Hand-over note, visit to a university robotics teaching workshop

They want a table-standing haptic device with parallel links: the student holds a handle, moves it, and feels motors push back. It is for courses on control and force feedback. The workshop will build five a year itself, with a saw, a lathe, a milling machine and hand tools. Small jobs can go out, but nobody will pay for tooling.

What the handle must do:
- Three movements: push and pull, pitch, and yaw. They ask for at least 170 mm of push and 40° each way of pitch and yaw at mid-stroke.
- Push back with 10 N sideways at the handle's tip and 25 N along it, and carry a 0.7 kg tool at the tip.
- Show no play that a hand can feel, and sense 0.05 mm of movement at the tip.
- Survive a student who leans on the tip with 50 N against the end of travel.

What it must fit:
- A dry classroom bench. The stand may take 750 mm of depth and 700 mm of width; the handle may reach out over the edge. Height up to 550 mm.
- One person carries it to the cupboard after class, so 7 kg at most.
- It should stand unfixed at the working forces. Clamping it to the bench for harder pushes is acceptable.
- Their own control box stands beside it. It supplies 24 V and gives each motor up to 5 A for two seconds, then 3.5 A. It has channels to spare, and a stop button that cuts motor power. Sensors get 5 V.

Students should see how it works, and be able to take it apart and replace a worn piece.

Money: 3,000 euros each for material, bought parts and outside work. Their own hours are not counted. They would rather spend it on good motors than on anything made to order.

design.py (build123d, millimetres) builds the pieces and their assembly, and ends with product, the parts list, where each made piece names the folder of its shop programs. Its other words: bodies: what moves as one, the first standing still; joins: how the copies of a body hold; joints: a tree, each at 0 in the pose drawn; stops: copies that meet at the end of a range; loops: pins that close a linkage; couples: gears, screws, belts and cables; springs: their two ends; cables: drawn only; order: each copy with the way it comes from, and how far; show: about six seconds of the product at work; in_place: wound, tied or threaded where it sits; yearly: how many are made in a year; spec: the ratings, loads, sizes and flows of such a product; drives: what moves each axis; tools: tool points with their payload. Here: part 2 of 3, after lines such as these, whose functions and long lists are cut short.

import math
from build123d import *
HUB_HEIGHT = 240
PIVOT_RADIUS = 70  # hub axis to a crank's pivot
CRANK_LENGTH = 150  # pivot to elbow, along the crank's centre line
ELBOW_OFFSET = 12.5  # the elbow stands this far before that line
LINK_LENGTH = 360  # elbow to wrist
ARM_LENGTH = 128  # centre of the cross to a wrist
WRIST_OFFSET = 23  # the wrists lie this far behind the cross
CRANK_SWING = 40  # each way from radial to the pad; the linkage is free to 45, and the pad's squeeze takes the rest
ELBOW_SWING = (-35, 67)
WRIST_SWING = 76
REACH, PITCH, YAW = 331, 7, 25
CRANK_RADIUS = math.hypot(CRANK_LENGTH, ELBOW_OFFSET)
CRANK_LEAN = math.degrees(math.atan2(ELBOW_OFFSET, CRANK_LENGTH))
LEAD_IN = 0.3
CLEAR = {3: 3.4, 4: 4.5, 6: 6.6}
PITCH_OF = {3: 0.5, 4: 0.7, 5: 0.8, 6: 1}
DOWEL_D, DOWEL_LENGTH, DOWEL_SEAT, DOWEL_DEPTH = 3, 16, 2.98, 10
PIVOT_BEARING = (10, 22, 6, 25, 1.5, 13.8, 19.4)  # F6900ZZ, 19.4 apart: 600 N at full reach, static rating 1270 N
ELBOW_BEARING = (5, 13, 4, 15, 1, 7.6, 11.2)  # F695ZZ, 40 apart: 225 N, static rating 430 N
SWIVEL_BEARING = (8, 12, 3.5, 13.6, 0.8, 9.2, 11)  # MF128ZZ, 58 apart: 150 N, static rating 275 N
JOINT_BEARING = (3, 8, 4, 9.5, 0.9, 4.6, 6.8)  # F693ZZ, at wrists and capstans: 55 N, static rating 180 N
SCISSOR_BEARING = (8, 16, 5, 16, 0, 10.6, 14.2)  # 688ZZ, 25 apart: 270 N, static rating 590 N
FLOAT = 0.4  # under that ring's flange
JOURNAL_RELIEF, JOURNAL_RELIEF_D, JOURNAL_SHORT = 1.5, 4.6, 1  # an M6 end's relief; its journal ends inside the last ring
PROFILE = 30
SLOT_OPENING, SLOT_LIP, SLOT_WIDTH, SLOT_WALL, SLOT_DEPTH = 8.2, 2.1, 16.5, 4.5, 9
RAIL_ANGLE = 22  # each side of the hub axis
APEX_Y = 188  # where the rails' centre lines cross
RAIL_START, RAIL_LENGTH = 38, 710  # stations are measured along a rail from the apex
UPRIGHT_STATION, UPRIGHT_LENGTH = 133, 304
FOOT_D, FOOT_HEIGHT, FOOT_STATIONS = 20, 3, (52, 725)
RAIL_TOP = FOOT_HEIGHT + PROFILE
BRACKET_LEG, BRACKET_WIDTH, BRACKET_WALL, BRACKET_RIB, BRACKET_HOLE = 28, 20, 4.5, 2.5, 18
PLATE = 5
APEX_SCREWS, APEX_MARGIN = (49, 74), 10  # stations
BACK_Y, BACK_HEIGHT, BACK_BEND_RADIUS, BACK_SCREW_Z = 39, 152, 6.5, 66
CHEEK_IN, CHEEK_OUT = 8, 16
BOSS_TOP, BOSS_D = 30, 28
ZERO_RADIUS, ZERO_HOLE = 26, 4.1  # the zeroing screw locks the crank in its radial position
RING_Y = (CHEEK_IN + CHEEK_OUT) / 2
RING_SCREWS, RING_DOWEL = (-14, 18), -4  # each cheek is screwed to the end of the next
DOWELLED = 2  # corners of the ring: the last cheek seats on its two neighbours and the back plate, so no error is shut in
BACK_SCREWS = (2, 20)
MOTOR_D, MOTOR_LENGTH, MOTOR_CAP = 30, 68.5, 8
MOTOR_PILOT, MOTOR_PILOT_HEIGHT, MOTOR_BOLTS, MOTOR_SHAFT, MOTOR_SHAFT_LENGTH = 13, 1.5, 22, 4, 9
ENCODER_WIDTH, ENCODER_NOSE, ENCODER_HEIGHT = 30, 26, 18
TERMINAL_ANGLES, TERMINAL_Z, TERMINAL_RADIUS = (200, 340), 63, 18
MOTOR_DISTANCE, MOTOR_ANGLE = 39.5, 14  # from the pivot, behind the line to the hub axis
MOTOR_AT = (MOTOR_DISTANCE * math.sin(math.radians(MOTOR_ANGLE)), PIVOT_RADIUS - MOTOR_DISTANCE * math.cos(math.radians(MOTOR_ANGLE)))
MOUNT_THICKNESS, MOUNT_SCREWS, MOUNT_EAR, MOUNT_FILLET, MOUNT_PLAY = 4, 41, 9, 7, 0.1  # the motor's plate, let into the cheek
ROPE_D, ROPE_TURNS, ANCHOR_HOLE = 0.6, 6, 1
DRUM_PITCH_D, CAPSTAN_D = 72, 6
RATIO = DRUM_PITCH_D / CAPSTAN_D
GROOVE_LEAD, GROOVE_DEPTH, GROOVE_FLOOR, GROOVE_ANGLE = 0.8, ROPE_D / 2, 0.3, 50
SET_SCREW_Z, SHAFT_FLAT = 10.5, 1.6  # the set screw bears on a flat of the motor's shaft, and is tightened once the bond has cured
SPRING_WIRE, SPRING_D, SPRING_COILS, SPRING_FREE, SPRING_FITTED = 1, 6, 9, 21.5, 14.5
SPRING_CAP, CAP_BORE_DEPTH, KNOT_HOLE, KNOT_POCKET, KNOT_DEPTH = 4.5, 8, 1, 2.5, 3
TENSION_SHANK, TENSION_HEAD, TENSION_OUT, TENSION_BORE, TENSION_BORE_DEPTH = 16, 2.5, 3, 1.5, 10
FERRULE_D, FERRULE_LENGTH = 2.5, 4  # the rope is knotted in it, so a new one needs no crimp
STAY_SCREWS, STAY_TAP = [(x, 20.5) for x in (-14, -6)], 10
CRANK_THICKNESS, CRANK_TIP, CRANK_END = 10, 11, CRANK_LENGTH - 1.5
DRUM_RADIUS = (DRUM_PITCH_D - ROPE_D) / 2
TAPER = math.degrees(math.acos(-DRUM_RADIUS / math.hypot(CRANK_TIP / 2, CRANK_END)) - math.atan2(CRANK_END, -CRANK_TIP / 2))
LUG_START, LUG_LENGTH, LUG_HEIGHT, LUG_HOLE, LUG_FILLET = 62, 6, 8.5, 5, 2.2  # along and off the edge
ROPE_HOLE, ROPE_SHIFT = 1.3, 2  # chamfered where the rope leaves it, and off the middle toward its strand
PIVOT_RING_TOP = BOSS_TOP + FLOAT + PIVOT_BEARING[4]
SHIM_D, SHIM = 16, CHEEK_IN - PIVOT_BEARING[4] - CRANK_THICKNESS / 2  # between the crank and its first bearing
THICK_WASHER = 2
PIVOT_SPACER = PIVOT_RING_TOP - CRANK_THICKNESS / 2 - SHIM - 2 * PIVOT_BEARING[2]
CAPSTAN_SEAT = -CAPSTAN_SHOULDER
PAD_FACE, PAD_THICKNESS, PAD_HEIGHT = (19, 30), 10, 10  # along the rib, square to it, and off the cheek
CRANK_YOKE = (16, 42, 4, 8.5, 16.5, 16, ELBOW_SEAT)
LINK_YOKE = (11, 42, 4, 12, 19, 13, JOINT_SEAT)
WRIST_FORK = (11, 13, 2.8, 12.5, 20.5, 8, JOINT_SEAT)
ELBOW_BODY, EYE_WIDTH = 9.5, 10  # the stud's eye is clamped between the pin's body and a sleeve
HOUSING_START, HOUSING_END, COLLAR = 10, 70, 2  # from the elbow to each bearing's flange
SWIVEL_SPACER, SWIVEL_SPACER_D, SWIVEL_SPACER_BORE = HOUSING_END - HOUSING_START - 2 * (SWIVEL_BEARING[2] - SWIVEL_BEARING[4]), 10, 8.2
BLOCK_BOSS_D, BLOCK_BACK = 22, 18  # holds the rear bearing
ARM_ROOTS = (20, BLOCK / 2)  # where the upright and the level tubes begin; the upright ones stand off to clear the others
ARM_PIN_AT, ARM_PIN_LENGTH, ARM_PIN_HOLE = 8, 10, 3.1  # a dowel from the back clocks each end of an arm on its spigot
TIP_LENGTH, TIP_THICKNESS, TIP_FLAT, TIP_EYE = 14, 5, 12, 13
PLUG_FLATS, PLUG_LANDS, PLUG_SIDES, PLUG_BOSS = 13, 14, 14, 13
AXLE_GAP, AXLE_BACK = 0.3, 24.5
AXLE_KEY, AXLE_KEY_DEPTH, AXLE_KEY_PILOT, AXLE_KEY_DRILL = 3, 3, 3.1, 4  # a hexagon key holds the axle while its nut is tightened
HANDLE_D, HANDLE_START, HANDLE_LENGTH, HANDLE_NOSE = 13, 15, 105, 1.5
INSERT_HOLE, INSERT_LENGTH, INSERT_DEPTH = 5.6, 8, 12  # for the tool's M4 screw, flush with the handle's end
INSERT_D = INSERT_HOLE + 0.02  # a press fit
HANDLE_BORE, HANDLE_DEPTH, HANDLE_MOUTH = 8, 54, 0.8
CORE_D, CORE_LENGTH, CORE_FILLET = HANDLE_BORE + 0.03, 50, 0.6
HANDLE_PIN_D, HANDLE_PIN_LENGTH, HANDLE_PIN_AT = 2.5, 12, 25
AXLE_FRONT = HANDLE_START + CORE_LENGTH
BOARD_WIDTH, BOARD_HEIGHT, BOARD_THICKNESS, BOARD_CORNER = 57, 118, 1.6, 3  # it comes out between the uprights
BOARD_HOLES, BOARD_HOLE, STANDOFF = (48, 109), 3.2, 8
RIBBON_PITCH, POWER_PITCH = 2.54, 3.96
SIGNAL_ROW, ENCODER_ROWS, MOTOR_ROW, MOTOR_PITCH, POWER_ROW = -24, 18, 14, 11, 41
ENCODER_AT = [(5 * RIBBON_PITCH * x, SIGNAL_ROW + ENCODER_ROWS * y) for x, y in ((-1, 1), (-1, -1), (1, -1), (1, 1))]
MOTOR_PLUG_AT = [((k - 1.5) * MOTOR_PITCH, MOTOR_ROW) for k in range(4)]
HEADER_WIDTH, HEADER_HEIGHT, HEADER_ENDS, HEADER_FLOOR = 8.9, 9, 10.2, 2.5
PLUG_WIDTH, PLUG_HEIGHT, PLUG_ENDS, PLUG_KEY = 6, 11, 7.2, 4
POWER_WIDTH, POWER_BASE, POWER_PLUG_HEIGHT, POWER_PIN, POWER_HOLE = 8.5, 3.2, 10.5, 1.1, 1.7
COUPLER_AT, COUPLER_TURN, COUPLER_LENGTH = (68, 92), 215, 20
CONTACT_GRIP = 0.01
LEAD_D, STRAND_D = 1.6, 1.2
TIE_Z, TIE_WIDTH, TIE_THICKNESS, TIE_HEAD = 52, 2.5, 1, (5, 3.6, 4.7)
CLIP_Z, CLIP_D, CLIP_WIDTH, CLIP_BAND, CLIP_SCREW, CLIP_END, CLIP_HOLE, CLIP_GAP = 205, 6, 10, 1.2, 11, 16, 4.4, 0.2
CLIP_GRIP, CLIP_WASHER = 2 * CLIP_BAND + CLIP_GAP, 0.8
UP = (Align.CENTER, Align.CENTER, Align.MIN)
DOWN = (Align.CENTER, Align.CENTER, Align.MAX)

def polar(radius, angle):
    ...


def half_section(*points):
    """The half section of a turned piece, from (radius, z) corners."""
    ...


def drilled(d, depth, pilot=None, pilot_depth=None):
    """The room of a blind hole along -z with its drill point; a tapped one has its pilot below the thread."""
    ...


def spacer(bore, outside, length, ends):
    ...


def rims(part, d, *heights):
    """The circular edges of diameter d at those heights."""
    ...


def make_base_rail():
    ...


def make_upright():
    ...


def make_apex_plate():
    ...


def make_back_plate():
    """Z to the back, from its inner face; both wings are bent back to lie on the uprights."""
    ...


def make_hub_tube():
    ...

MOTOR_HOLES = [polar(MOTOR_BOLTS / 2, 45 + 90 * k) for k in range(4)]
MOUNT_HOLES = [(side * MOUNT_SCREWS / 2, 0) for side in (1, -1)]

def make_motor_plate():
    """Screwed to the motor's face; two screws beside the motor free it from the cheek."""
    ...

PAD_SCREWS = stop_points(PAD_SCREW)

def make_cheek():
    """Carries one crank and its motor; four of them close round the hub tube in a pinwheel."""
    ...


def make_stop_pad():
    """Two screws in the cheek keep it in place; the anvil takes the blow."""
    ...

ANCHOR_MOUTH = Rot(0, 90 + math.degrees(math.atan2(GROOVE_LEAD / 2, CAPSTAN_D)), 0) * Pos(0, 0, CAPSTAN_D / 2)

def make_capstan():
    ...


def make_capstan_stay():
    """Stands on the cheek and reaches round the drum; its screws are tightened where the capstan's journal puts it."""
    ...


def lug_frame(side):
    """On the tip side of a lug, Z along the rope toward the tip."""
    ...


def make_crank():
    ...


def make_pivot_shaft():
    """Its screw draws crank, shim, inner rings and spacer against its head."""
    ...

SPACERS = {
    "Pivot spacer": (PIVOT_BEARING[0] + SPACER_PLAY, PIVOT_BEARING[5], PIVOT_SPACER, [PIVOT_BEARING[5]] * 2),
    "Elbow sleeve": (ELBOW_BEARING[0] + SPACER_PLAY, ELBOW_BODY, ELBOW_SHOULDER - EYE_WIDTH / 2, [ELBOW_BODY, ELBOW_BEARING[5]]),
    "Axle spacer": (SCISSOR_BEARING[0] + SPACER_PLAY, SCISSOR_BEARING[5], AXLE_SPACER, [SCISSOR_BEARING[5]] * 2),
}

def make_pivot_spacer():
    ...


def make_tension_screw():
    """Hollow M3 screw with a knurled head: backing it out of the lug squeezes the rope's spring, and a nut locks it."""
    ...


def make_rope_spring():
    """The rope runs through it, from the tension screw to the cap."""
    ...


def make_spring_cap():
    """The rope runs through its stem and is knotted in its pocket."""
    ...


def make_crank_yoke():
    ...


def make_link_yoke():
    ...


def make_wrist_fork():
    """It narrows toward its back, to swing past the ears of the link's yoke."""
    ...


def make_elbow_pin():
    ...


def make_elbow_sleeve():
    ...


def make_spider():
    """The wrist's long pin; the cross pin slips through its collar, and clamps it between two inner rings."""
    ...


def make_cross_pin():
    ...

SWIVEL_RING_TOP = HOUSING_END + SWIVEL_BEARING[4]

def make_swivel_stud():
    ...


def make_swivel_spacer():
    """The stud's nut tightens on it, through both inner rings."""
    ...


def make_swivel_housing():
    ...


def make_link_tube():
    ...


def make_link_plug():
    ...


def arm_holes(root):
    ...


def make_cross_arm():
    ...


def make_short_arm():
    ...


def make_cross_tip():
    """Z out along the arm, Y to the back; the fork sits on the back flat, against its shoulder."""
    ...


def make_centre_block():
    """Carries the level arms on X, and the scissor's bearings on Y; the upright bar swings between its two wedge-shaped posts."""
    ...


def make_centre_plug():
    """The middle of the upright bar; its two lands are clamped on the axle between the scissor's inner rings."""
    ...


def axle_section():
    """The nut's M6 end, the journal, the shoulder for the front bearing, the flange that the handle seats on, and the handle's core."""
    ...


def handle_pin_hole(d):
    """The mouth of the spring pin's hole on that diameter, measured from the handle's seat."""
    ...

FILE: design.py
def make_centre_axle():
    with BuildPart() as axle:
        revolve(half_section((0, -AXLE_BACK), *axle_section(), (0, AXLE_FRONT)), Axis.Z)
        with Locations(Pos(0, 0, JOURNAL_SHORT - BLOCK_BACK) * Rot(180, 0, 0)):
            add(make_ring(JOURNAL_RELIEF_D, HANDLE_D, JOURNAL_RELIEF), mode=Mode.SUBTRACT)
        fillet(rims(axle, CORE_D, HANDLE_START), CORE_FILLET)
        with Locations(Pos(0, 0, HANDLE_START) * handle_pin_hole(CORE_D)):
            Hole(HANDLE_PIN_D / 2)
        with Locations(Pos(0, 0, -AXLE_BACK) * Rot(180, 0, 0)):
            add(drilled(AXLE_KEY_PILOT, AXLE_KEY_DRILL), mode=Mode.SUBTRACT)
            add(hex_socket(AXLE_KEY, 0, AXLE_KEY_DEPTH), mode=Mode.SUBTRACT)
    return axle.part


def make_axle_spacer():
    return spacer(*SPACERS["Axle spacer"])


def make_handle():
    with BuildPart() as handle:
        Cylinder(HANDLE_D / 2, HANDLE_LENGTH, align=UP)
        fillet(rims(handle, HANDLE_D, HANDLE_LENGTH), HANDLE_NOSE)
        with Locations(Rot(180, 0, 0)):
            add(drilled(HANDLE_BORE, HANDLE_DEPTH, HANDLE_BORE - 0.2, HANDLE_DEPTH + 0.5), mode=Mode.SUBTRACT)
        chamfer(rims(handle, HANDLE_BORE, 0), HANDLE_MOUTH)
        with Locations((0, 0, HANDLE_LENGTH)):
            add(drilled(INSERT_HOLE, INSERT_DEPTH), mode=Mode.SUBTRACT)
        chamfer(rims(handle, INSERT_HOLE, HANDLE_LENGTH), LEAD_IN)
        with Locations(handle_pin_hole(HANDLE_D)):
            Hole(HANDLE_PIN_D / 2)
    return handle.part


def make_junction_board():
    with BuildPart() as board:
        with BuildSketch():
            RectangleRounded(BOARD_WIDTH, BOARD_HEIGHT, BOARD_CORNER)
            with GridLocations(*BOARD_HOLES, 2, 2):
                Circle(BOARD_HOLE / 2, mode=Mode.SUBTRACT)
            with Locations(*MOTOR_PLUG_AT), GridLocations(POWER_PITCH, 0, 2, 1):
                Circle(POWER_HOLE / 2, mode=Mode.SUBTRACT)
            with Locations((0, POWER_ROW)), GridLocations(POWER_PITCH, 0, 8, 1):
                Circle(POWER_HOLE / 2, mode=Mode.SUBTRACT)
        extrude(amount=BOARD_THICKNESS)
    return board.part


# ---------------------------------------------------------------- bought parts


def make_motor():
    """Face on z = 0, shaft toward -z."""
    with BuildPart() as motor:
        Cylinder(MOTOR_D / 2, MOTOR_LENGTH, align=UP)
        chamfer(rims(motor, MOTOR_D, 0, MOTOR_LENGTH), 0.5)
        revolve(half_section((MOTOR_D / 2, MOTOR_LENGTH - MOTOR_CAP), (MOTOR_D / 2 - 0.4, MOTOR_LENGTH - MOTOR_CAP - 0.3), (MOTOR_D / 2, MOTOR_LENGTH - MOTOR_CAP - 0.6)), Axis.Z, mode=Mode.SUBTRACT)
        Cylinder(MOTOR_PILOT / 2, MOTOR_PILOT_HEIGHT, align=DOWN)
        Hole(MOTOR_SHAFT / 2 + 0.03)
        with Locations(*MOTOR_HOLES):
            Cylinder(3 / 2, 5, align=UP, mode=Mode.SUBTRACT)
        with Locations(*[Rot(0, 0, a) * Pos(TERMINAL_RADIUS, 0, TERMINAL_Z) for a in TERMINAL_ANGLES]):
            Box(4, 2.8, 0.6, align=(Align.MAX, Align.CENTER, Align.CENTER))
    return motor.part


def make_motor_rotor():
    """The shaft, with the encoder's code wheel on its rear end."""
    with BuildPart() as rotor:
        Cylinder(MOTOR_SHAFT / 2, MOTOR_SHAFT_LENGTH, align=DOWN)
        Cylinder(MOTOR_SHAFT / 2, MOTOR_LENGTH + 10, align=UP)
        chamfer(rims(rotor, MOTOR_SHAFT, -MOTOR_SHAFT_LENGTH), LEAD_IN)
        with Locations((SHAFT_FLAT, 0, -3)):
            Box(MOTOR_SHAFT, MOTOR_SHAFT, MOTOR_SHAFT_LENGTH, align=(Align.MIN, Align.CENTER, Align.MAX), mode=Mode.SUBTRACT)
        with Locations((0, 0, MOTOR_LENGTH + 2.05)):
            Cylinder(5, 5, align=UP)
        with Locations((0, 0, MOTOR_LENGTH + 7.05)):
            Cylinder(12.5, 0.6, align=UP)
    return rotor.part


def ribbon_plug_outline(ways):
    with BuildSketch() as outline:
        Rectangle((ways / 2 - 1) * RIBBON_PITCH + PLUG_ENDS, PLUG_WIDTH)
        with Locations((0, -PLUG_WIDTH / 2)):
            Rectangle(PLUG_KEY, 2)
    return outline.sketch


def ribbon_socket_outline(ways):
    """A shade under the plug, for the grip of the contacts."""
    return offset(ribbon_plug_outline(ways), -CONTACT_GRIP, mode=Mode.PRIVATE)


ENCODER_SOCKET = Pos(0, ENCODER_NOSE - 7, ENCODER_HEIGHT / 2) * Rot(-90, 0, 0)


def make_encoder():
    with BuildPart() as encoder:
        with BuildSketch() as outline:
            Circle(ENCODER_WIDTH / 2)
            Rectangle(ENCODER_WIDTH, ENCODER_NOSE, align=(Align.CENTER, Align.MIN))
            fillet(outline.vertices().group_by(Axis.Y)[-1], 3)
        extrude(amount=ENCODER_HEIGHT)
        chamfer(encoder.edges().group_by(Axis.Z)[-1], 1)
        with Locations((0, 0, 2)):
            Cylinder(ENCODER_WIDTH / 2 - 2, ENCODER_HEIGHT - 6, align=UP, mode=Mode.SUBTRACT)
        Cylinder(MOTOR_SHAFT / 2 + 0.5, 2, align=UP, mode=Mode.SUBTRACT)
        extrude(ENCODER_SOCKET * ribbon_socket_outline(10), PLUG_HEIGHT, mode=Mode.SUBTRACT)
    return encoder.part


def make_bearing_inner(size):
    """The flange, if it has one, seats on z = 0, and the body goes down."""
    bore, _, width, _, flange_t, ring, _ = size
    with BuildPart() as inner:
        with Locations((0, 0, flange_t)):
            Cylinder(ring / 2, width, align=DOWN)
        Hole(bore / 2)
        chamfer(rims(inner, bore, flange_t, flange_t - width), 0.2)
    return inner.part


def make_bearing_outer(size):
    _, outside, width, flange, top, ring, shield = size
    bottom, hole = top - width, ring / 2 + 0.05
    rim = [(flange / 2, 0), (flange / 2, top)] if top else []
    with BuildPart() as outer:
        revolve(half_section((hole, bottom + 0.2), (shield / 2, bottom + 0.2), (shield / 2, bottom), (outside / 2, bottom), (outside / 2, 0), *rim, (shield / 2, top), (shield / 2, top - 0.2), (hole, top - 0.2)), Axis.Z)
    return outer.part


def make_ring(bore, outside, height):
    with BuildPart() as ring:
        Cylinder(outside / 2, height, align=UP)
        Hole(bore / 2)
    return ring.part


def hex_socket(across, top, depth):
    with BuildPart() as socket:
        with BuildSketch(Plane.XY.offset(top)):
            RegularPolygon(across / 2, 6, major_radius=False)
        extrude(amount=-depth)
    return socket.part


def shank(d, length):
    return [(0, -length), (0.4 * d, -length), (d / 2, 0.1 * d - length)]


def make_cap_screw(d, length):  # ISO 4762
    head, key = {3: (5.5, 2.5), 4: (7, 3)}[d]
    with BuildPart() as screw:
        revolve(half_section(*shank(d, length), (d / 2, 0), (head / 2, 0), (head / 2, 0.9 * d), (0.45 * head, d), (0, d)), Axis.Z)
        add(hex_socket(key, d, 0.55 * d), mode=Mode.SUBTRACT)
    return screw.part


def make_button_screw(d, length):  # ISO 7380
    head, key, high = *{3: (5.7, 2), 4: (7.6, 2.5), 5: (9.5, 3), 6: (10.5, 4)}[d], 0.55 * d
    with BuildPart() as screw:
        with BuildSketch(Plane.XZ):
            with BuildLine():
                Polyline((0.2 * head, high), (0, high), *shank(d, length), (d / 2, 0), (head / 2, 0), (head / 2, 0.15 * high))
                RadiusArc((head / 2, 0.15 * high), (0.2 * head, high), -0.55 * head)
            make_face()
        revolve(axis=Axis.Z)
        add(hex_socket(key, high, 0.6 * high), mode=Mode.SUBTRACT)
    return screw.part


def make_countersunk_screw(d, length):  # ISO 10642
    with BuildPart() as screw:
        revolve(half_section(*shank(d, length), (d / 2, -0.62 * d), (1.12 * d, 0), (0, 0)), Axis.Z)
        add(hex_socket({3: 2, 4: 2.5}[d], 0, 0.44 * d), mode=Mode.SUBTRACT)
    return screw.part


def make_set_screw(d, length):  # ISO 4026
    with BuildPart() as screw:
        revolve(half_section(*shank(d, length), (d / 2, 0), (0, 0)), Axis.Z)
        add(hex_socket(d / 2, 0, 0.75 * d), mode=Mode.SUBTRACT)
    return screw.part


def make_nut(d, across, height, collar=0):  # ISO 4032 and 4035, or ISO 7040 with its collar
    corner = across / math.sqrt(3)
    bevel = (corner - across / 2) * 0.8
    with BuildPart() as nut:
        with BuildSketch():
            RegularPolygon(across / 2, 6, major_radius=False)
        extrude(amount=height)
        revolve(half_section((0, 0), (across / 2 - 0.02, 0), (corner + 0.02, bevel), (corner + 0.02, height - bevel), (across / 2 - 0.02, height), (0, height)), Axis.Z, mode=Mode.INTERSECT)
        if collar:
            with Locations((0, 0, height)):
                Cone(0.47 * across, 0.4 * across, collar, align=UP)
        Hole(d / 2)
    return nut.part


def make_dowel(d, length=DOWEL_LENGTH):
    with BuildPart() as dowel:
        Cylinder(d / 2, length, align=UP)
        chamfer(dowel.edges().filter_by(GeomType.CIRCLE), LEAD_IN)
    return dowel.part


def make_spring_pin(d, length):  # ISO 8752
    wall, slot = 0.5, 0.3
    with BuildPart() as pin:
        Cylinder(d / 2, length, align=DOWN)
        chamfer(pin.edges().filter_by(GeomType.CIRCLE), wall / 2)
        Hole(d / 2 - wall)
        Box(slot, d, length, align=(Align.CENTER, Align.MAX, Align.MAX), mode=Mode.SUBTRACT)
    return pin.part


def make_hammer_nut(d):
    """Its shoulders bear on the slot's lips at z = 0; the slot runs along x."""
    length, width, thick, bevel, rib = 16, 7.8, 4.2, 1.8, 1.6
    with BuildPart() as nut:
        Box(width, length, thick, align=DOWN)
        chamfer(nut.edges().filter_by(Axis.X).group_by(Axis.Z)[0], bevel)
        Box(width, width, rib, align=UP)
        fillet([e for e in nut.edges().filter_by(Axis.Z).group_by(Axis.Z)[-1] if e.center().X * e.center().Y > 0], 0.45 * width)
        Hole(d / 2)
    return nut.part


def taut(off):
    """The line of a band that is drawn tight round the motor's can and the two leads on it."""
    can, lead, centre = MOTOR_D / 2 + off, LEAD_D / 2 + off, (MOTOR_D + LEAD_D) / 2
    spread = math.degrees(math.acos((can - lead) / centre))
    x, y = polar(lead, spread)
    with BuildSketch() as line:
        Circle(can)
        with Locations(*[Rot(0, 0, a) for a in TERMINAL_ANGLES]):
            Polygon(polar(can, -spread), (centre + x, -y), (centre + x, y), polar(can, spread), align=None)
            with Locations((centre, 0)):
                Circle(lead)
    return line.sketch


def make_cable_tie():
    with BuildPart() as tie:
        with BuildSketch():
            add(taut(TIE_THICKNESS))
            add(taut(0), mode=Mode.SUBTRACT)
        extrude(amount=TIE_WIDTH / 2, both=True)
        with Locations((0, MOTOR_D / 2 + TIE_THICKNESS / 2)):
            Box(*TIE_HEAD, align=(Align.CENTER, Align.MIN, Align.CENTER))
    return tie.part


def make_cable_clip():
    """A band round the bundle on Y, with both legs under the screw on +X."""
    r, bend = (CLIP_D + CLIP_BAND) / 2, 1 + CLIP_BAND / 2
    centre, upper = r + CLIP_BAND / 2, 1.5 * CLIP_BAND + CLIP_GAP
    fall = math.degrees(math.asin((centre - upper - bend) / (r + bend)))
    corner = polar(r + bend, fall)[0]
    with BuildPart() as clip:
        with BuildLine(Plane.XZ) as band:
            Line((CLIP_END, CLIP_BAND / 2), (0, CLIP_BAND / 2))
            CenterArc((0, centre), r, -90, -270 - fall)
            CenterArc((corner, upper + bend), bend, 180 - fall, 90 + fall)
            Line((corner, upper), (CLIP_END, upper))
        with BuildSketch(Plane((CLIP_END, 0, CLIP_BAND / 2), x_dir=(0, 1, 0), z_dir=(-1, 0, 0))):
            Rectangle(CLIP_WIDTH, CLIP_BAND)
        sweep(path=band.line)
        with Locations((CLIP_SCREW, 0)):
            Hole(CLIP_HOLE / 2)
        fillet(clip.edges().filter_by(Axis.Z).group_by(Axis.X)[-1], 0.4 * CLIP_WIDTH)
    return clip.part


def make_corner_bracket():
    """Legs along X and Z, with a gusset on each side."""
    with BuildPart() as bracket:
        with BuildSketch(Plane.XZ):
            Polygon((0, 0), (BRACKET_LEG, 0), (BRACKET_LEG, BRACKET_WALL), (BRACKET_WALL, BRACKET_LEG), (0, BRACKET_LEG), align=None)
        extrude(amount=BRACKET_WIDTH / 2, both=True)
        with Locations((BRACKET_WALL, 0, BRACKET_WALL)):
            Box(BRACKET_LEG, BRACKET_WIDTH - 2 * BRACKET_RIB, BRACKET_LEG, align=(Align.MIN, Align.CENTER, Align.MIN), mode=Mode.SUBTRACT)
        with Locations(Pos(BRACKET_HOLE), Pos(0, 0, BRACKET_HOLE) * Rot(0, 90, 0)):
            Hole(CLEAR[6] / 2)
    return bracket.part


def make_foot():
    with BuildPart() as foot:
        Cone(0.42 * FOOT_D, FOOT_D / 2, FOOT_HEIGHT, align=DOWN)
    return foot.part


def make_standoff():
    across, stud, undercut = 5.5, 6, 1.5 * PITCH_OF[3]
    with BuildPart() as standoff:
        Cylinder(0.59 * across, STANDOFF, align=UP)
        chamfer(standoff.edges().filter_by(GeomType.CIRCLE), 0.08 * across)
        with BuildSketch():
            RegularPolygon(across / 2, 6, major_radius=False, rotation=30)
        extrude(amount=STANDOFF, mode=Mode.INTERSECT)
        with Locations((0, 0, STANDOFF)):
            Hole(3 / 2, stud)
        Cylinder(3 / 2 - 0.65 * PITCH_OF[3], undercut, align=DOWN)
        with Locations((0, 0, -undercut)):
            Cylinder(3 / 2, stud - undercut, align=DOWN)
        chamfer(standoff.edges().group_by(Axis.Z)[0], LEAD_IN)
    return standoff.part


def make_ribbon_header(ways):
    with BuildPart() as header:
        Box((ways / 2 - 1) * RIBBON_PITCH + HEADER_ENDS, HEADER_WIDTH, HEADER_HEIGHT, align=UP)
        extrude(Plane.XY.offset(HEADER_FLOOR) * ribbon_socket_outline(ways), HEADER_HEIGHT, mode=Mode.SUBTRACT)
    return header.part


def make_ribbon_plug(ways):
    with BuildPart() as plug:
        extrude(ribbon_plug_outline(ways), PLUG_HEIGHT)
    return plug.part


def make_ribbon_coupler():
    """A mated pair of in-line ribbon connectors, along z."""
    with BuildPart() as coupler:
        Box(4 * RIBBON_PITCH + HEADER_ENDS, HEADER_WIDTH, COUPLER_LENGTH / 2, align=DOWN)
        extrude(ribbon_plug_outline(10), COUPLER_LENGTH / 2)
    return coupler.part


def power_pins(ways, size=POWER_PIN):
    with BuildPart() as pins:
        with GridLocations(POWER_PITCH, 0, ways, 1):
            Box(size, size, 7.7, align=UP)
    return pins.part


def make_power_header(ways):
    """Its latch wall keys the plug."""
    with BuildPart() as header:
        Box(ways * POWER_PITCH, POWER_WIDTH, POWER_BASE, align=UP)
        with Locations((0, POWER_WIDTH / 2)):
            Box((ways - 0.5) * POWER_PITCH, 1.5, 9.4, align=(Align.CENTER, Align.MAX, Align.MIN))
        with Locations((0, 0, POWER_BASE)):
            add(power_pins(ways))
    return header.part


def make_motor_plug():
    with BuildPart() as plug:
        with Locations((0, POWER_WIDTH / 2 - 1.5)):
            Box(2 * POWER_PITCH, POWER_WIDTH - 1.5, POWER_PLUG_HEIGHT, align=(Align.CENTER, Align.MAX, Align.MIN))
        add(power_pins(2, POWER_PIN - 2 * CONTACT_GRIP), mode=Mode.SUBTRACT)
    return plug.part


# ---------------------------------------------------------------- places

SIDES = ("top", "right", "bottom", "left")
HUB, BACK = Vector(0, 0, HUB_HEIGHT), Vector(0, 1, 0)
OUTWARD = [Vector(0, 0, 1).rotate(Axis.Y, 90 * k) for k in range(4)]
ALONG = [BACK.cross(out) for out in OUTWARD]  # each pivot's axis, toward its motor
FLIP = Rot(180, 0, 0)


def linkage(reach, pitch, yaw):
    """The centre of the wrists, the directions of the four arms, and the crank angles, back from radial."""
    centre = HUB - BACK * reach
    upright, level = OUTWARD[0].rotate(Axis.X, pitch), OUTWARD[1].rotate(Axis.Z, yaw)
    arms, angles = [upright, level, -upright, -level], []
    for arm, out in zip(arms, OUTWARD):
        span = centre + arm * ARM_LENGTH - HUB - out * PIVOT_RADIUS
        angles.append(math.degrees(math.atan2(span.Y, span.dot(out)) + math.acos((span.length**2 + CRANK_RADIUS**2 - LINK_LENGTH**2) / (2 * span.length * CRANK_RADIUS))))
    return centre, arms, angles


def frame(origin, x, z):
    return Plane(origin, x_dir=x, z_dir=z).location


def point(place, x=0, y=0, z=0):
    return (place * Pos(x, y, z)).position


def way(place, x, y, z):
    return point(place, x, y, z) - place.position


def pair(places, z):
    """Two seats on each place's Z, facing away from each other."""
    return [place * turn * Pos(0, 0, z) for place in places for turn in (Rot(0, 0, 0), FLIP)]


CENTRE, ARMS, ANGLES = linkage(REACH, PITCH, YAW)
NORMAL = ARMS[0].cross(ARMS[1]).normalized()  # of the cross, to the back
MIDDLE = CENTRE - NORMAL * WRIST_OFFSET
LEGS = [frame(HUB, BACK, along) for along in ALONG]
PIVOTS = [leg * Pos(0, PIVOT_RADIUS) for leg in LEGS]
MOTORS = [leg * Pos(*MOTOR_AT, CHEEK_OUT) for leg in LEGS]
ENCODERS = [motor * Pos(0, 0, MOTOR_LENGTH) for motor in MOTORS]
CRANKS = [pivot * Rot(0, 0, -angle - CRANK_LEAN) for pivot, angle in zip(PIVOTS, ANGLES)]
CAPSTANS = [leg * Pos(*MOTOR_AT) * Rot(0, 0, MOTOR_ANGLE + RATIO * angle) for leg, angle in zip(LEGS, ANGLES)]
TENSIONERS = [crank * lug_frame(-1) * Pos(0, 0, TENSION_OUT) for crank in CRANKS]  # under each tension screw's head
SPRING_CAPS = [place * Pos(0, 0, TENSION_HEAD + SPRING_FITTED + SPRING_CAP) for place in TENSIONERS]  # on each cap's outer face
ELBOWS = [crank * Pos(-ELBOW_OFFSET, CRANK_LENGTH) for crank in CRANKS]
WRIST_POINTS = [CENTRE + arm * ARM_LENGTH for arm in ARMS]
LINK_WAYS = [(wrist - elbow.position).normalized() for wrist, elbow in zip(WRIST_POINTS, ELBOWS)]
LINKS = [frame(elbow.position, along.cross(link), link) for elbow, along, link in zip(ELBOWS, ALONG, LINK_WAYS)]
WRISTS = [frame(wrist, -link, along) for wrist, along, link in zip(WRIST_POINTS, ALONG, LINK_WAYS)]
SPIDERS = [frame(wrist, arm.cross(along), along) for wrist, along, arm in zip(WRIST_POINTS, ALONG, ARMS)]
FORKS = [frame(wrist, -NORMAL, arm) for wrist, arm in zip(WRIST_POINTS, ARMS)]
CROSS = [frame(MIDDLE, NORMAL.cross(arm), arm) for arm in ARMS]
AXLE = frame(MIDDLE, ARMS[1], -NORMAL)
RAILS = [Pos(0, APEX_Y, RAIL_TOP) * Rot(0, 0, -90 + side * RAIL_ANGLE) for side in (1, -1)]  # on top, X from the apex along the rail
BRACKETS = [rail * Pos(UPRIGHT_STATION) * Rot(0, 0, turn) * Pos(PROFILE / 2) for rail in RAILS for turn in (0, 180)]
BACK_PLATE = frame(HUB + BACK * (BACK_Y + PLATE), (-1, 0, 0), BACK)
BOARD = BACK_PLATE * Pos(0, 0, STANDOFF)
BOARD_POSTS = GridLocations(*BOARD_HOLES, 2, 2).locations
ENCODER_HEADERS = [BOARD * Pos(x, y, BOARD_THICKNESS) for x, y in ENCODER_AT]
MOTOR_HEADERS = [BOARD * Pos(x, y, BOARD_THICKNESS) for x, y in MOTOR_PLUG_AT]
SIGNAL_HEADER, POWER_HEADER = (BOARD * Pos(0, y, BOARD_THICKNESS) for y in (SIGNAL_ROW, POWER_ROW))
COUPLER = Pos(*COUPLER_AT, HEADER_WIDTH / 2) * Rot(0, 0, COUPLER_TURN) * Rot(-90, 0, 0)
# Every M6 in a slot: its place on the profile's face (X along the slot), and what it clamps.
SLOT_FIXINGS = [
    *[(rail * Pos(station), PLATE) for rail in RAILS for station in APEX_SCREWS],
    *[(bracket * seat, BRACKET_WALL) for bracket in BRACKETS for seat in (Pos(BRACKET_HOLE), Pos(0, 0, BRACKET_HOLE) * Rot(0, 90, 0))],
    *[(rail * Pos(UPRIGHT_STATION + PROFILE / 2, 0, HUB_HEIGHT - RAIL_TOP + z) * Rot(0, 90, 0), PLATE) for rail in RAILS for z in (BACK_SCREW_Z, -BACK_SCREW_Z)],
]
CLIP_FIXING = RAILS[0] * Pos(UPRIGHT_STATION - PROFILE / 2, 0, CLIP_Z - RAIL_TOP) * Rot(0, -90, 0)
CLIP = CLIP_FIXING * Rot(0, 0, -90) * Pos(-CLIP_SCREW)
ELBOW_SEATS = pair(ELBOWS, CRANK_YOKE[1] / 2)
JOINT_SEATS = pair(WRISTS, LINK_YOKE[1] / 2) + pair(FORKS, WRIST_FORK[1] / 2)
PIVOT_SEATS = [pivot * seat for pivot in PIVOTS for seat in (Pos(0, 0, BOSS_TOP + FLOAT), Pos(0, 0, CHEEK_IN) * FLIP)]
SWIVEL_SEATS = [link * seat for link in LINKS for seat in (Pos(0, 0, HOUSING_END), Pos(0, 0, HOUSING_START) * FLIP)]
STAY_SEATS = [leg * Pos(*MOTOR_AT, CAPSTAN_SEAT - JOINT_BEARING[2] + JOINT_BEARING[4]) * FLIP for leg in LEGS]
SCISSOR_SEATS = [AXLE * FLIP * Pos(0, 0, z) for z in (-PLUG_LANDS / 2, BLOCK_BACK)]
HUB_TUBE = frame(HUB + BACK * BACK_Y, (1, 0, 0), -BACK)
ARM_TUBES = [place * Pos(0, 0, ARM_ROOTS[k % 2]) for k, place in enumerate(CROSS)]

if __name__ == "__main__":
    rail, upright, bracket, foot, hammer_nut = make_base_rail(), make_upright(), make_corner_bracket(), make_foot(), make_hammer_nut(6)
    cheek, motor, rotor, encoder, capstan = make_cheek(), make_motor(), make_motor_rotor(), make_encoder(), make_capstan()
    crank, shaft, tension_screw, pad, dowel = make_crank(), make_pivot_shaft(), make_tension_screw(), make_stop_pad(), make_dowel(DOWEL_D)
    crank_yoke, elbow_pin, stud, housing, link_tube = make_crank_yoke(), make_elbow_pin(), make_swivel_stud(), make_swivel_housing(), make_link_tube()
    link_plug, link_yoke, spider, cross_pin, fork = make_link_plug(), make_link_yoke(), make_spider(), make_cross_pin(), make_wrist_fork()
    tip, arm, short_arm, standoff, stay = make_cross_tip(), make_cross_arm(), make_short_arm(), make_standoff(), make_capstan_stay()
    sizes = (PIVOT_BEARING, ELBOW_BEARING, SWIVEL_BEARING, JOINT_BEARING, SCISSOR_BEARING)
    pivot_inner, elbow_inner, swivel_inner, joint_inner, scissor_inner = map(make_bearing_inner, sizes)
    pivot_outer, elbow_outer, swivel_outer, joint_outer, scissor_outer = map(make_bearing_outer, sizes)
    slot_screw, crank_screw, fork_screw, board_screw = make_button_screw(6, 12), make_button_screw(5, 12), make_button_screw(4, 12), make_button_screw(3, 6)
    hub_screw, yoke_screw, zero_screw, stay_screw = make_cap_screw(4, 16), make_button_screw(4, 20), make_cap_screw(4, 25), make_cap_screw(3, 16)
    motor_screw, plug_screw, plate_screw = make_countersunk_screw(3, 8), make_countersunk_screw(4, 16), make_cap_screw(3, 8)
    motor_plate, arm_pin, tie, spring, spring_cap = make_motor_plate(), make_dowel(DOWEL_D, ARM_PIN_LENGTH), make_cable_tie(), make_rope_spring(), make_spring_cap()
    pin_nut, tension_nut, zero_nut, elbow_nut, lock_nut = make_nut(3, 5.5, 1.5), make_nut(3, 5.5, 2.4), make_nut(4, 7, 3.2), make_nut(5, 8, 2.5), make_nut(6, 10, 5.2, 1.8)
    shim, thick_washer, ferrule = make_ring(PIVOT_BEARING[0], SHIM_D, SHIM), make_ring(5.3, 15, THICK_WASHER), make_ring(ROPE_D, FERRULE_D, FERRULE_LENGTH)
    encoder_header, ribbon_plug, motor_header, motor_plug = make_ribbon_header(10), make_ribbon_plug(10), make_power_header(2), make_motor_plug()
    pivot_spacer, sleeve, swivel_spacer, capstan_screw = make_pivot_spacer(), make_elbow_sleeve(), make_swivel_spacer(), make_set_screw(3, 3)
    assembly = Compound(children=[
        *[place * Pos(RAIL_START, 0, -PROFILE / 2) * Rot(0, 90, 0) * rail for place in RAILS],  # Base rail
        *[place * Pos(station, 0, -PROFILE) * foot for place in RAILS for station in FOOT_STATIONS],  # Foot
        *[place * Pos(UPRIGHT_STATION) * upright for place in RAILS],  # Upright
        *[place * bracket for place in BRACKETS],  # Corner bracket
        Pos(0, APEX_Y, RAIL_TOP) * make_apex_plate(),  # Apex plate-1
        BACK_PLATE * make_back_plate(),  # Back plate-1
        *[place * Pos(0, 0, -SLOT_LIP) * hammer_nut for place, _ in SLOT_FIXINGS],  # Hammer nut
        *[place * Pos(0, 0, grip) * slot_screw for place, grip in SLOT_FIXINGS],  # Slot screw
        *[leg * cheek for leg in LEGS],  # Cheek
        *[leg * Pos(x, RING_Y, CHEEK_OUT) * hub_screw for leg in LEGS for x in RING_SCREWS],  # Hub screw
        *[leg * Pos(BACK_Y + PLATE, y, RING_Y) * Rot(0, 90, 0) * hub_screw for leg in LEGS for y in BACK_SCREWS],  # Hub screw
        BACK_PLATE * hub_screw,  # Hub screw
        *[leg * Pos(RING_DOWEL, RING_Y, CHEEK_OUT - DOWEL_LENGTH) * dowel for leg in LEGS[:DOWELLED]],  # Hub dowel
        HUB_TUBE * Pos(0, 0, COLLAR) * make_hub_tube(),  # Hub tube-1
        *[leg * Pos(x, y, CHEEK_OUT) * stay_screw for leg in LEGS for x, y in PAD_SCREWS],  # Pad screw

        *[leg * Pos(0, 0, CHEEK_IN - PAD_HEIGHT) * pad for leg in LEGS],  # Stop pad
        *[pivot * Pos(0, ZERO_RADIUS, CRANK_THICKNESS / 2 + 1 + 25) * zero_screw for pivot in PIVOTS],  # Zeroing screw
        *[pivot * Pos(0, ZERO_RADIUS, CHEEK_OUT) * zero_nut for pivot in PIVOTS],  # Zeroing nut
        *[place * motor for place in MOTORS],  # Motor
        *[place * Pos(0, 0, CHEEK_OUT) * rotor for place in CAPSTANS],  # Motor rotor
        *[place * encoder for place in ENCODERS],  # Encoder
        *[place * capstan for place in CAPSTANS],  # Capstan
        *[place * Pos(SHAFT_FLAT + 3, 0, SET_SCREW_Z) * Rot(0, 90, 0) * capstan_screw for place in CAPSTANS],  # Capstan screw
        *[leg * stay for leg in LEGS],  # Capstan stay
        *[leg * Pos(x, y, CHEEK_OUT) * stay_screw for leg in LEGS for x, y in STAY_SCREWS],  # Stay screw
        *[place * joint_outer for place in STAY_SEATS],  # Capstan bearing outer ring
        *[place * joint_inner for place in STAY_SEATS],  # Capstan bearing inner ring
        *[place * Pos(0, 0, JOINT_BEARING[4]) * pin_nut for place in STAY_SEATS],  # Capstan nut
        *[place * Pos(0, 0, -MOUNT_THICKNESS) * motor_plate for place in MOTORS],  # Motor plate
        *[place * Pos(x, y, -MOUNT_THICKNESS) * FLIP * motor_screw for place in MOTORS for x, y in MOTOR_HOLES],  # Motor screw
        *[place * Pos(x, y) * plate_screw for place in MOTORS for x, y in MOUNT_HOLES],  # Plate screw
        *[place * pivot_outer for place in PIVOT_SEATS],  # Pivot bearing outer ring
        *[place * pivot_inner for place in PIVOT_SEATS],  # Pivot bearing inner ring
        *[place * crank for place in CRANKS],  # Crank
        *[place * shaft for place in CRANKS],  # Pivot shaft
        *[place * Pos(0, 0, PIVOT_RING_TOP - PIVOT_BEARING[2] - PIVOT_SPACER) * pivot_spacer for place in CRANKS],  # Pivot spacer
        *[place * Pos(0, 0, CRANK_THICKNESS / 2) * shim for place in CRANKS],  # Pivot shim
        *[place * Pos(0, 0, -CRANK_THICKNESS / 2) * FLIP * thick_washer for place in CRANKS],  # Crank washer
        *[place * Pos(0, 0, -CRANK_THICKNESS / 2 - THICK_WASHER) * FLIP * crank_screw for place in CRANKS],  # Crank screw
        *[place * tension_screw for place in TENSIONERS],  # Tension screw
        *[place * lug_frame(-1) * Rot(0, 0, 30) * tension_nut for place in CRANKS],  # Tension nut
        *[place * Pos(0, 0, TENSION_HEAD) * spring for place in TENSIONERS],  # Rope spring
        *[place * FLIP * spring_cap for place in SPRING_CAPS],  # Spring cap
        *[place * lug_frame(1) * ferrule for place in CRANKS],  # Rope ferrule
        *[place * crank_yoke for place in ELBOWS],  # Crank yoke
        *[place * Pos(ELBOW_OFFSET, CRANK_YOKE[0] / 2) * Rot(-90, 0, 0) * yoke_screw for place in ELBOWS],  # Yoke screw
        *[place * elbow_pin for place in ELBOWS],  # Elbow pin
        *[place * Pos(0, 0, EYE_WIDTH / 2) * sleeve for place in ELBOWS],  # Elbow sleeve
        *[place * elbow_outer for place in ELBOW_SEATS],  # Elbow bearing outer ring
        *[place * elbow_inner for place in ELBOW_SEATS],  # Elbow bearing inner ring
        *[place * Pos(0, 0, ELBOW_BEARING[4]) * elbow_nut for place in ELBOW_SEATS],  # Elbow nut
        *[place * joint_outer for place in JOINT_SEATS],  # Joint bearing outer ring
        *[place * joint_inner for place in JOINT_SEATS],  # Joint bearing inner ring
        *[place * Pos(0, 0, JOINT_BEARING[4]) * pin_nut for place in JOINT_SEATS[:8] + JOINT_SEATS[9::2]],  # Pin nut
        *[place * stud for place in LINKS],  # Swivel stud
        *[place * Pos(0, 0, HOUSING_START) * housing for place in LINKS],  # Swivel housing
        *[place * swivel_outer for place in SWIVEL_SEATS],  # Swivel bearing outer ring
        *[place * swivel_inner for place in SWIVEL_SEATS],  # Swivel bearing inner ring
        *[place * Pos(0, 0, (HOUSING_START + HOUSING_END - SWIVEL_SPACER) / 2) * swivel_spacer for place in LINKS],  # Swivel spacer
        *[place * Pos(0, 0, SWIVEL_RING_TOP) * lock_nut for place in LINKS],  # Swivel nut
        *[place * Pos(0, 0, HOUSING_START + COLLAR) * link_tube for place in LINKS],  # Link tube
        *[place * Pos(0, 0, LINK_LENGTH - LINK_YOKE[4]) * FLIP * link_plug for place in LINKS],  # Link plug
        HUB_TUBE * link_plug,  # Link plug
        *[place * link_yoke for place in WRISTS],  # Link yoke
        *[place * Pos(0, 0, LINK_LENGTH - LINK_YOKE[3]) * plug_screw for place in LINKS],  # Link screw
        *[place * spider for place in SPIDERS],  # Spider
        *[place * cross_pin for place in FORKS],  # Cross pin
        *[place * fork for place in FORKS],  # Wrist fork
        *[place * Pos(0, 0, ARM_LENGTH) * tip for place in CROSS],  # Cross tip
        *[place * Pos(0, -TIP_THICKNESS / 2, ARM_LENGTH) * Rot(90, 0, 0) * fork_screw for place in CROSS],  # Fork screw
        *[place * short_arm for place in ARM_TUBES[::2]],  # Short arm
        *[place * arm for place in ARM_TUBES[1::2]],  # Cross arm
        *[place * hole * Pos(0, 0, -ARM_PIN_LENGTH) * arm_pin for k, place in enumerate(ARM_TUBES) for hole in arm_holes(ARM_ROOTS[k % 2])],  # Arm pin
        frame(MIDDLE, ARMS[1], ARMS[1].cross(NORMAL)) * make_centre_block(),  # Centre block-1
        CROSS[0] * make_centre_plug(),  # Centre plug-1
        *[place * scissor_outer for place in SCISSOR_SEATS],  # Scissor bearing outer ring
        *[place * scissor_inner for place in SCISSOR_SEATS],  # Scissor bearing inner ring
        AXLE * make_centre_axle(),  # Centre axle-1
        AXLE * FLIP * Pos(0, 0, PLUG_LANDS / 2) * make_axle_spacer(),  # Axle spacer-1
        AXLE * FLIP * Pos(0, 0, BLOCK_BACK) * make_nut(6, 10, 5.2),  # Axle nut-1
        AXLE * Pos(0, 0, HANDLE_START) * make_handle(),  # Handle-1
        AXLE * Pos(0, 0, HANDLE_START + HANDLE_LENGTH - INSERT_LENGTH) * make_ring(4, INSERT_D, INSERT_LENGTH),  # Handle insert-1
        AXLE * Pos(0, 0, HANDLE_START) * handle_pin_hole(HANDLE_PIN_LENGTH) * make_spring_pin(HANDLE_PIN_D, HANDLE_PIN_LENGTH),  # Handle pin-1
        *[BACK_PLATE * post * standoff for post in BOARD_POSTS],  # Standoff
        BOARD * make_junction_board(),  # Junction board-1
        *[BOARD * post * Pos(0, 0, BOARD_THICKNESS) * board_screw for post in BOARD_POSTS],  # Board screw
        *[place * encoder_header for place in ENCODER_HEADERS],  # Encoder header
        *[place * motor_header for place in MOTOR_HEADERS],  # Motor header
        SIGNAL_HEADER * make_ribbon_header(26),  # Signal header-1
        POWER_HEADER * make_power_header(8),  # Power header-1
        *[place * Pos(0, 0, HEADER_FLOOR) * ribbon_plug for place in ENCODER_HEADERS],  # Ribbon plug
        *[place * ENCODER_SOCKET * ribbon_plug for place in ENCODERS],  # Ribbon plug
        *[place * Pos(0, 0, POWER_BASE) * motor_plug for place in MOTOR_HEADERS],  # Motor plug
        COUPLER * make_ribbon_coupler(),  # Ribbon coupler-1
        *[place * Pos(0, 0, TIE_Z) * tie for place in MOTORS],  # Cable tie
        CLIP * make_cable_clip(),  # Cable clip-1
        CLIP_FIXING * Pos(0, 0, -SLOT_LIP) * make_hammer_nut(4),  # Clip nut-1
        CLIP_FIXING * Pos(0, 0, CLIP_GRIP) * make_ring(4.3, 9, CLIP_WASHER),  # Clip washer-1
        CLIP_FIXING * Pos(0, 0, CLIP_GRIP + CLIP_WASHER) * make_button_screw(4, 10),  # Clip screw-1
    ])


# ---------------------------------------------------------------- product


def copies(name, k, count=1, first=0):
    """Leg k's copies of a piece that each leg has count of."""
    return [f"{name}-{first + k * count + i + 1}" for i in range(count)]


def one(name, k):
    return copies(name, k)[0]


def joint_parts(name, k, joint):
    """The two copies at leg k's wrist (0) or wrist pin (1)."""
    return copies(name, k, 2, 8 * joint)


def arm_of(k):
    return one("Cross arm" if k % 2 else "Short arm", k // 2)


def centre_of(k):
    return "Centre block-1" if k % 2 else "Centre plug-1"


def turn_between(a, b, axis):
    return math.degrees(math.atan2(a.cross(b).dot(axis), a.dot(b)))


def hinge(name, on, moves, at, axis, swing=None, drawn=0):
    return {"name": name, "type": "hinge", "on": on, "moves": moves, "at": at, "axis": axis} | ({"range": [round(end - drawn, 2) for end in swing]} if swing else {})


def bar(k):
    return "level bar" if k % 2 else "upright bar"


def leg_bodies(k):
    outer, inner = "Joint bearing outer ring", "Joint bearing inner ring"
    return {
        f"{SIDES[k]} motor": [one(n, k) for n in ("Motor rotor", "Capstan", "Capstan screw", "Capstan bearing inner ring", "Capstan nut")],
        f"{SIDES[k]} crank": [*[one(n, k) for n in ("Crank", "Pivot shaft", "Pivot spacer", "Pivot shim", "Crank washer", "Crank screw", "Tension screw", "Tension nut", "Rope spring", "Spring cap", "Rope ferrule", "Crank yoke", "Yoke screw")], *[c for n in ("Pivot bearing inner ring", "Elbow bearing outer ring") for c in copies(n, k, 2)]],
        f"{SIDES[k]} knuckle": [*[one(n, k) for n in ("Swivel stud", "Elbow pin", "Elbow sleeve", "Swivel spacer", "Swivel nut")], *[c for n in ("Swivel bearing inner ring", "Elbow bearing inner ring", "Elbow nut") for c in copies(n, k, 2)]],
        f"{SIDES[k]} link": [*[one(n, k) for n in ("Link tube", "Swivel housing", "Link plug", "Link yoke", "Link screw")], *copies("Swivel bearing outer ring", k, 2), *joint_parts(outer, k, 0)],
        f"{SIDES[k]} spider": [one("Spider", k), one("Cross pin", k), *joint_parts(inner, k, 0), *joint_parts(inner, k, 1), *copies("Pin nut", k, 2), one("Pin nut", k + 8)],
    }


def arm_copies(k):
    return [arm_of(k), *[one(n, k) for n in ("Cross tip", "Wrist fork", "Fork screw")], *copies("Arm pin", k, 2), *joint_parts("Joint bearing outer ring", k, 1)]


def leg_joints(k):
    s, axis = SIDES[k], ALONG[k]
    return [
        hinge(f"{s} crank", "frame", f"{s} crank", PIVOTS[k].position, -axis, (-CRANK_SWING, CRANK_SWING), ANGLES[k]),
        hinge(f"{s} motor", "frame", f"{s} motor", MOTORS[k].position, -axis),
        hinge(f"{s} elbow", f"{s} crank", f"{s} knuckle", ELBOWS[k].position, axis, ELBOW_SWING, turn_between(way(ELBOWS[k], -1, 0, 0), LINK_WAYS[k], axis)),
        hinge(f"{s} swivel", f"{s} knuckle", f"{s} link", point(LINKS[k], z=(HOUSING_START + HOUSING_END) / 2), LINK_WAYS[k]),
        hinge(f"{s} wrist", f"{s} link", f"{s} spider", WRIST_POINTS[k], axis, (-WRIST_SWING, WRIST_SWING), turn_between(-LINK_WAYS[k], way(SPIDERS[k], 1, 0, 0), axis)),
    ]


def leg_joins(k):
    """Bearings and machined fits take a retaining compound and the tubes an epoxy, both of which heat lets go."""
    seats = [("Pivot bearing outer ring", "Cheek"), ("Elbow bearing outer ring", "Crank yoke"), ("Swivel bearing outer ring", "Swivel housing")]
    bonds = [("Capstan", "Motor rotor"), ("Capstan bearing outer ring", "Capstan stay"), ("Crank yoke", "Crank"), ("Swivel housing", "Link tube"), ("Link plug", "Link tube")]
    return [
        *[[c, one(seat, k), "glue"] for name, seat in seats for c in copies(name, k, 2)],
        *[[c, one(seat, k), "glue"] for joint, seat in enumerate(("Link yoke", "Wrist fork")) for c in joint_parts("Joint bearing outer ring", k, joint)],
        *[[one(a, k), one(b, k), "glue"] for a, b in bonds],
        *[[one("Stop pad", k), screw, "press"] for screw in copies("Pad screw", k, 2)],
        [one("Cable tie", k), one("Motor", k), "tie"],
        *[join for pin, spigot in zip(copies("Arm pin", k, 2), (centre_of(k), one("Cross tip", k))) for join in ([arm_of(k), spigot, "glue"], [pin, spigot, "press"])],
        *[[one(header, k), "Junction board-1", "solder"] for header in ("Encoder header", "Motor header")],
        # Plugs hold by their contacts' grip, and the motor's by its latch too
        [one("Ribbon plug", k), one("Encoder header", k), "press"],
        [one("Ribbon plug", k + 4), one("Encoder", k), "press"],
        [one("Motor plug", k), one("Motor header", k), "press"],
    ]


def put(names, toward=None, travel=0):
    step = {"put": [names] if isinstance(names, str) else names}
    return step | ({"from": toward, "travel": travel} if travel else {})


def bearing_steps(name, seats, *numbers, travel=10):
    return [put([f"{name} outer ring-{n + 1}", f"{name} inner ring-{n + 1}"], way(seats[n], 0, 0, 1), travel) for n in numbers]


def pin_steps(name, nut, seats, k):
    """Both bearings of leg k's elbow or wrist, the one that seats on its flange first, and their nuts."""
    return bearing_steps(name, seats, 2 * k + 1, 2 * k) + [put(f"{nut}-{n + 1}", way(seats[n], 0, 0, 1), 6) for n in (2 * k, 2 * k + 1)]


def slot_steps(numbers):
    return [put(f"Slot screw-{n + 1}", way(SLOT_FIXINGS[n][0], 0, 0, 1), 13) for n in numbers]


def stand_steps():
    up, steps = (0, 0, 1), [put(["Base rail-1", "Base rail-2"]), put([f"Foot-{n}" for n in (1, 2, 3, 4)], (0, 0, -1), 5)]
    for k, rail in enumerate(RAILS):
        steps += [put([f"Hammer nut-{n + 1}" for n in (2 * k, 2 * k + 1, 4 + 4 * k, 6 + 4 * k)], way(rail, -1, 0, 0), 145), put(one("Upright", k), up, 20)]
        steps += [put([f"Hammer nut-{n + 1}" for n in (5 + 4 * k, 7 + 4 * k, 12 + 2 * k, 13 + 2 * k)], up, UPRIGHT_LENGTH), put(copies("Corner bracket", k, 2), up, 30)]
    return steps + [put("Clip nut-1", up, UPRIGHT_LENGTH)] + slot_steps(range(4, 12)) + [put("Apex plate-1", up, 10), *slot_steps(range(4))]


def drive_groups(k):
    s, z, rope = SIDES[k], ALONG[k], [way(CRANKS[k] * lug_frame(side), 0, 0, 1) for side in (-1, 1)]
    tip = way(CRANKS[k], 0, 1, 0)
    return [
        {"group": f"{s} crank", "steps": [put(one("Crank", k)), put(one("Tension nut", k), rope[0], 5), put(one("Tension screw", k), rope[0], 18), put(one("Crank yoke", k), tip, 10), put(one("Yoke screw", k), tip, 25)]},
        {"group": f"{s} motor", "steps": [put([one("Motor", k), one("Motor rotor", k), one("Encoder", k)]), put(one("Motor plate", k), -z, 20), put(copies("Motor screw", k, 4), -z, 10), put(one("Capstan", k), -z, 15), put(one("Capstan screw", k), way(CAPSTANS[k], 1, 0, 0), 5)]},
        {"group": f"{s} drive", "steps": [
            put(one("Cheek", k)), *bearing_steps("Pivot bearing", PIVOT_SEATS, 2 * k + 1), put(one("Pivot spacer", k), z, 20), *bearing_steps("Pivot bearing", PIVOT_SEATS, 2 * k),
            put(copies("Pad screw", k, 2), z, 18), put(one("Stop pad", k), -z, 12),
            put(one("Pivot shaft", k), z, 40), put(one("Pivot shim", k), -z, 15), put(f"@{s} crank", -z, 20), put(one("Crank washer", k), -z, 5), put(one("Crank screw", k), -z, 15),
            put(f"@{s} motor", z, 35), put(copies("Plate screw", k, 2), z, 10),
            put(one("Rope spring", k), rope[0], 5), put(one("Spring cap", k), rope[0], 12),
            # The rope, already fixed in the capstan, is wound and threaded here, and knotted in cap and ferrule
            put(one("Rope ferrule", k), rope[1], 10),
            put(one("Capstan stay", k), -z, 10), *bearing_steps("Capstan bearing", STAY_SEATS, k), put(one("Capstan nut", k), -z, 6), put(copies("Stay screw", k, 2), z, 18),
            put(one("Zeroing nut", k), z, 5), put(one("Zeroing screw", k), z, 28)]},
    ]


def link_groups(k):
    """Each link leaves the bench with its whole wrist, fork included."""
    s, z, arm = SIDES[k], LINK_WAYS[k], ARMS[k]
    return [
        {"group": f"{s} swivel", "steps": [
            put(one("Swivel housing", k)), *bearing_steps("Swivel bearing", SWIVEL_SEATS, 2 * k + 1), put(one("Swivel stud", k), -z, 75),
            put(one("Swivel spacer", k), z, 70), *bearing_steps("Swivel bearing", SWIVEL_SEATS, 2 * k, travel=15), put(one("Swivel nut", k), z, 12)]},
        {"group": f"{s} link", "steps": [
            put(one("Link tube", k)), put(f"@{s} swivel", -z, 75), put(one("Link plug", k), z, 25), put(one("Link yoke", k), z, 10), put(one("Link screw", k), z, 18),
            put(one("Spider", k), ALONG[k], 50), *pin_steps("Joint bearing", "Pin nut", JOINT_SEATS, k),
            put(one("Wrist fork", k), -NORMAL, 15), *bearing_steps("Joint bearing", JOINT_SEATS, 2 * k + 9, 2 * k + 8), put(one("Cross pin", k), arm, 20), put(one("Pin nut", k + 8), -arm, 6)]},
    ]


def cross_group():
    steps = [
        put("Centre block-1"), *bearing_steps("Scissor bearing", SCISSOR_SEATS, 0, travel=35), put("Centre plug-1", ARMS[0], 55), put("Centre axle-1", -NORMAL, 40),
        put("Axle spacer-1", NORMAL, 20), *bearing_steps("Scissor bearing", SCISSOR_SEATS, 1, travel=15), put("Axle nut-1", NORMAL, 10), put("@handle", -NORMAL, CORE_LENGTH + 5),
        put("Handle pin-1", ARMS[1], 15),
    ]
    for k, arm in enumerate(ARMS):
        steps += [put(arm_of(k), arm, 20), put(one("Cross tip", k), arm, 20), put(copies("Arm pin", k, 2), NORMAL, 12)]
    return {"group": "cross", "steps": steps}


def elbow_steps(k):
    return [put(one("Elbow pin", k), -ALONG[k], 50), put(one("Elbow sleeve", k), ALONG[k], 25), *pin_steps("Elbow bearing", "Elbow nut", ELBOW_SEATS, k)]


def head_groups():
    """The four drives close into a ring, and back plate, hub tube and board go on. The cross is screwed to the first link;
    each further link slides in between its crank and its tip, so that the loops are closed one at a time."""
    steps = [put("@top drive"), *[put(f"@{s} drive", -BACK, 200) for s in SIDES[1:]]]
    steps += [put(one("Hub dowel", k), ALONG[k], 18) for k in range(DOWELLED)] + [put(copies("Hub screw", k, 2), z, 110) for k, z in enumerate(ALONG)]
    steps += [put("Back plate-1", BACK, 40), put("@hub tube", -BACK, 80), put(every("Hub screw", 9, 8), BACK, 18)]
    steps += [put(every("Standoff"), BACK, 10), put("@board", BACK, 20), put(every("Board screw"), BACK, 10)]
    steps += [put("@top link", LINK_WAYS[0], 25), *elbow_steps(0), put("@cross", -NORMAL, 15), put("Fork screw-1", -NORMAL, 15)]
    for k in (2, 1, 3):
        steps += [put(f"@{SIDES[k]} link", ARMS[k], 25), put(one("Fork screw", k), -NORMAL, 15), *elbow_steps(k)]
    return [
        {"group": "hub tube", "steps": [put("Hub tube-1"), put("Link plug-5", BACK, 25)]},
        {"group": "board", "steps": [put("Junction board-1"), put([*every("Encoder header"), *every("Motor header"), "Signal header-1", "Power header-1"], BACK, 10)]},
        {"group": "head", "steps": steps},
    ]


def every(name, count=4, first=0):
    return [f"{name}-{first + n + 1}" for n in range(count)]


def made(material, finish, **more):
    return {"material": material, "finish": finish} | more


def bought(name, material, finish, grams, **more):
    return {"bought": name, "material": material, "finish": finish, "grams": grams} | more


def thread(male, d, start, end):
    return {"male": male, "d": d, "pitch": PITCH_OF[d], "from": start, "to": end}


def bearing(name, code, grams):
    return {f"{name} bearing {ring} ring": bought(code, "bearing steel 100Cr6", "steel", grams * share) for ring, share in (("outer", 0.7), ("inner", 0.3))}


def move(reach, pitch, yaw, seconds):
    return {"move": {f"{s} crank": round(a - drawn, 3) for s, a, drawn in zip(SIDES, linkage(reach, pitch, yaw)[2], ANGLES)}, "seconds": seconds}


def glide(poses, seconds):
    return [move(*pose, round(seconds / len(poses), 3)) | {"steady": True} for pose in poses]


def show():
    tilt, start, shares = math.hypot(PITCH, YAW), math.degrees(math.atan2(YAW, PITCH)), (0.12, 0.35, 0.65, 0.88, 1)
    return [
        *glide([(REACH, PITCH * (1 - t), YAW * (1 - t)) for t in shares], 0.6),
        move(440, 0, 0, 0.8), move(270, 0, 0, 1.1), move(REACH, 0, 0, 0.5),
        *glide([(REACH, PITCH * t, YAW * t) for t in shares], 0.6),
        *glide([(REACH, *polar(tilt, start + angle)) for angle in range(15, 361, 15)], 2.8),
    ]


def rope(k):
    """From the spring's cap round the drum, about the capstan, through it and about it again, and round the drum to the back lug."""
    crank, pivot, capstan, drum = f"{SIDES[k]} crank", PIVOTS[k], CAPSTANS[k], DRUM_PITCH_D / 2
    cross = math.degrees(math.acos((DRUM_PITCH_D + CAPSTAN_D) / 2 / MOTOR_DISTANCE))
    off = DRUM_RADIUS + LUG_HOLE
    leave = TAPER + math.degrees(math.atan2(LUG_START, off) - math.acos(drum / math.hypot(off, LUG_START)))

    def on_drum(body, place, angle, z):
        return [body, point(place, *polar(drum, angle), z), way(place, *polar(1, angle + 90), 0)]

    def in_lug(side, z):
        return [crank, point(CRANKS[k] * lug_frame(side), z=z), way(CRANKS[k] * lug_frame(side), 0, 0, side)]

    def height(angle):
        return GROOVE_LEAD * (angle - 90) / 360

    def in_groove(start, end):
        steps = math.ceil((start - end) / 90)
        angles = [start + (end - start) * n / steps for n in range(steps + 1)]
        return [["frame", point(capstan, *polar(CAPSTAN_D / 2, a), height(a)), way(capstan, *polar(1, a - 90), 0)] for a in angles]

    def in_anchor(depth):
        return [f"{SIDES[k]} motor", point(capstan * ANCHOR_MOUTH, z=-depth), way(capstan * ANCHOR_MOUTH, 0, 0, 1)]

    first, last = (90 + side * (180 * ROPE_TURNS - cross) - RATIO * ANGLES[k] for side in (1, -1))
    bend = math.degrees(ANCHOR_HOLE / (CAPSTAN_D / 2))
    return {"d": ROPE_D, "finish": "#8f8a80 plastic", "through": [
        in_lug(-1, TENSION_OUT + TENSION_HEAD + SPRING_FITTED + SPRING_CAP - KNOT_DEPTH), in_lug(-1, TENSION_OUT - TENSION_SHANK),
        on_drum(crank, CRANKS[k], 180 - leave, ROPE_SHIFT), *[on_drum("frame", pivot, 270 + a, height(first)) for a in (-55, -25, MOTOR_ANGLE - cross)],
        *in_groove(first, 180 + bend), in_anchor(CAPSTAN_D - ANCHOR_HOLE), in_anchor(ANCHOR_HOLE), *in_groove(-bend, last),
        *[on_drum("frame", pivot, 270 + a, height(last)) for a in (MOTOR_ANGLE + cross, 45)], on_drum(crank, CRANKS[k], leave, -ROPE_SHIFT),
        in_lug(1, -LUG_LENGTH), in_lug(1, FERRULE_LENGTH)]}


def headings(points, first, last):
    return [first, *[((b - a).normalized() + (c - b).normalized()).normalized() for a, b, c in zip(points, points[1:], points[2:])], last]
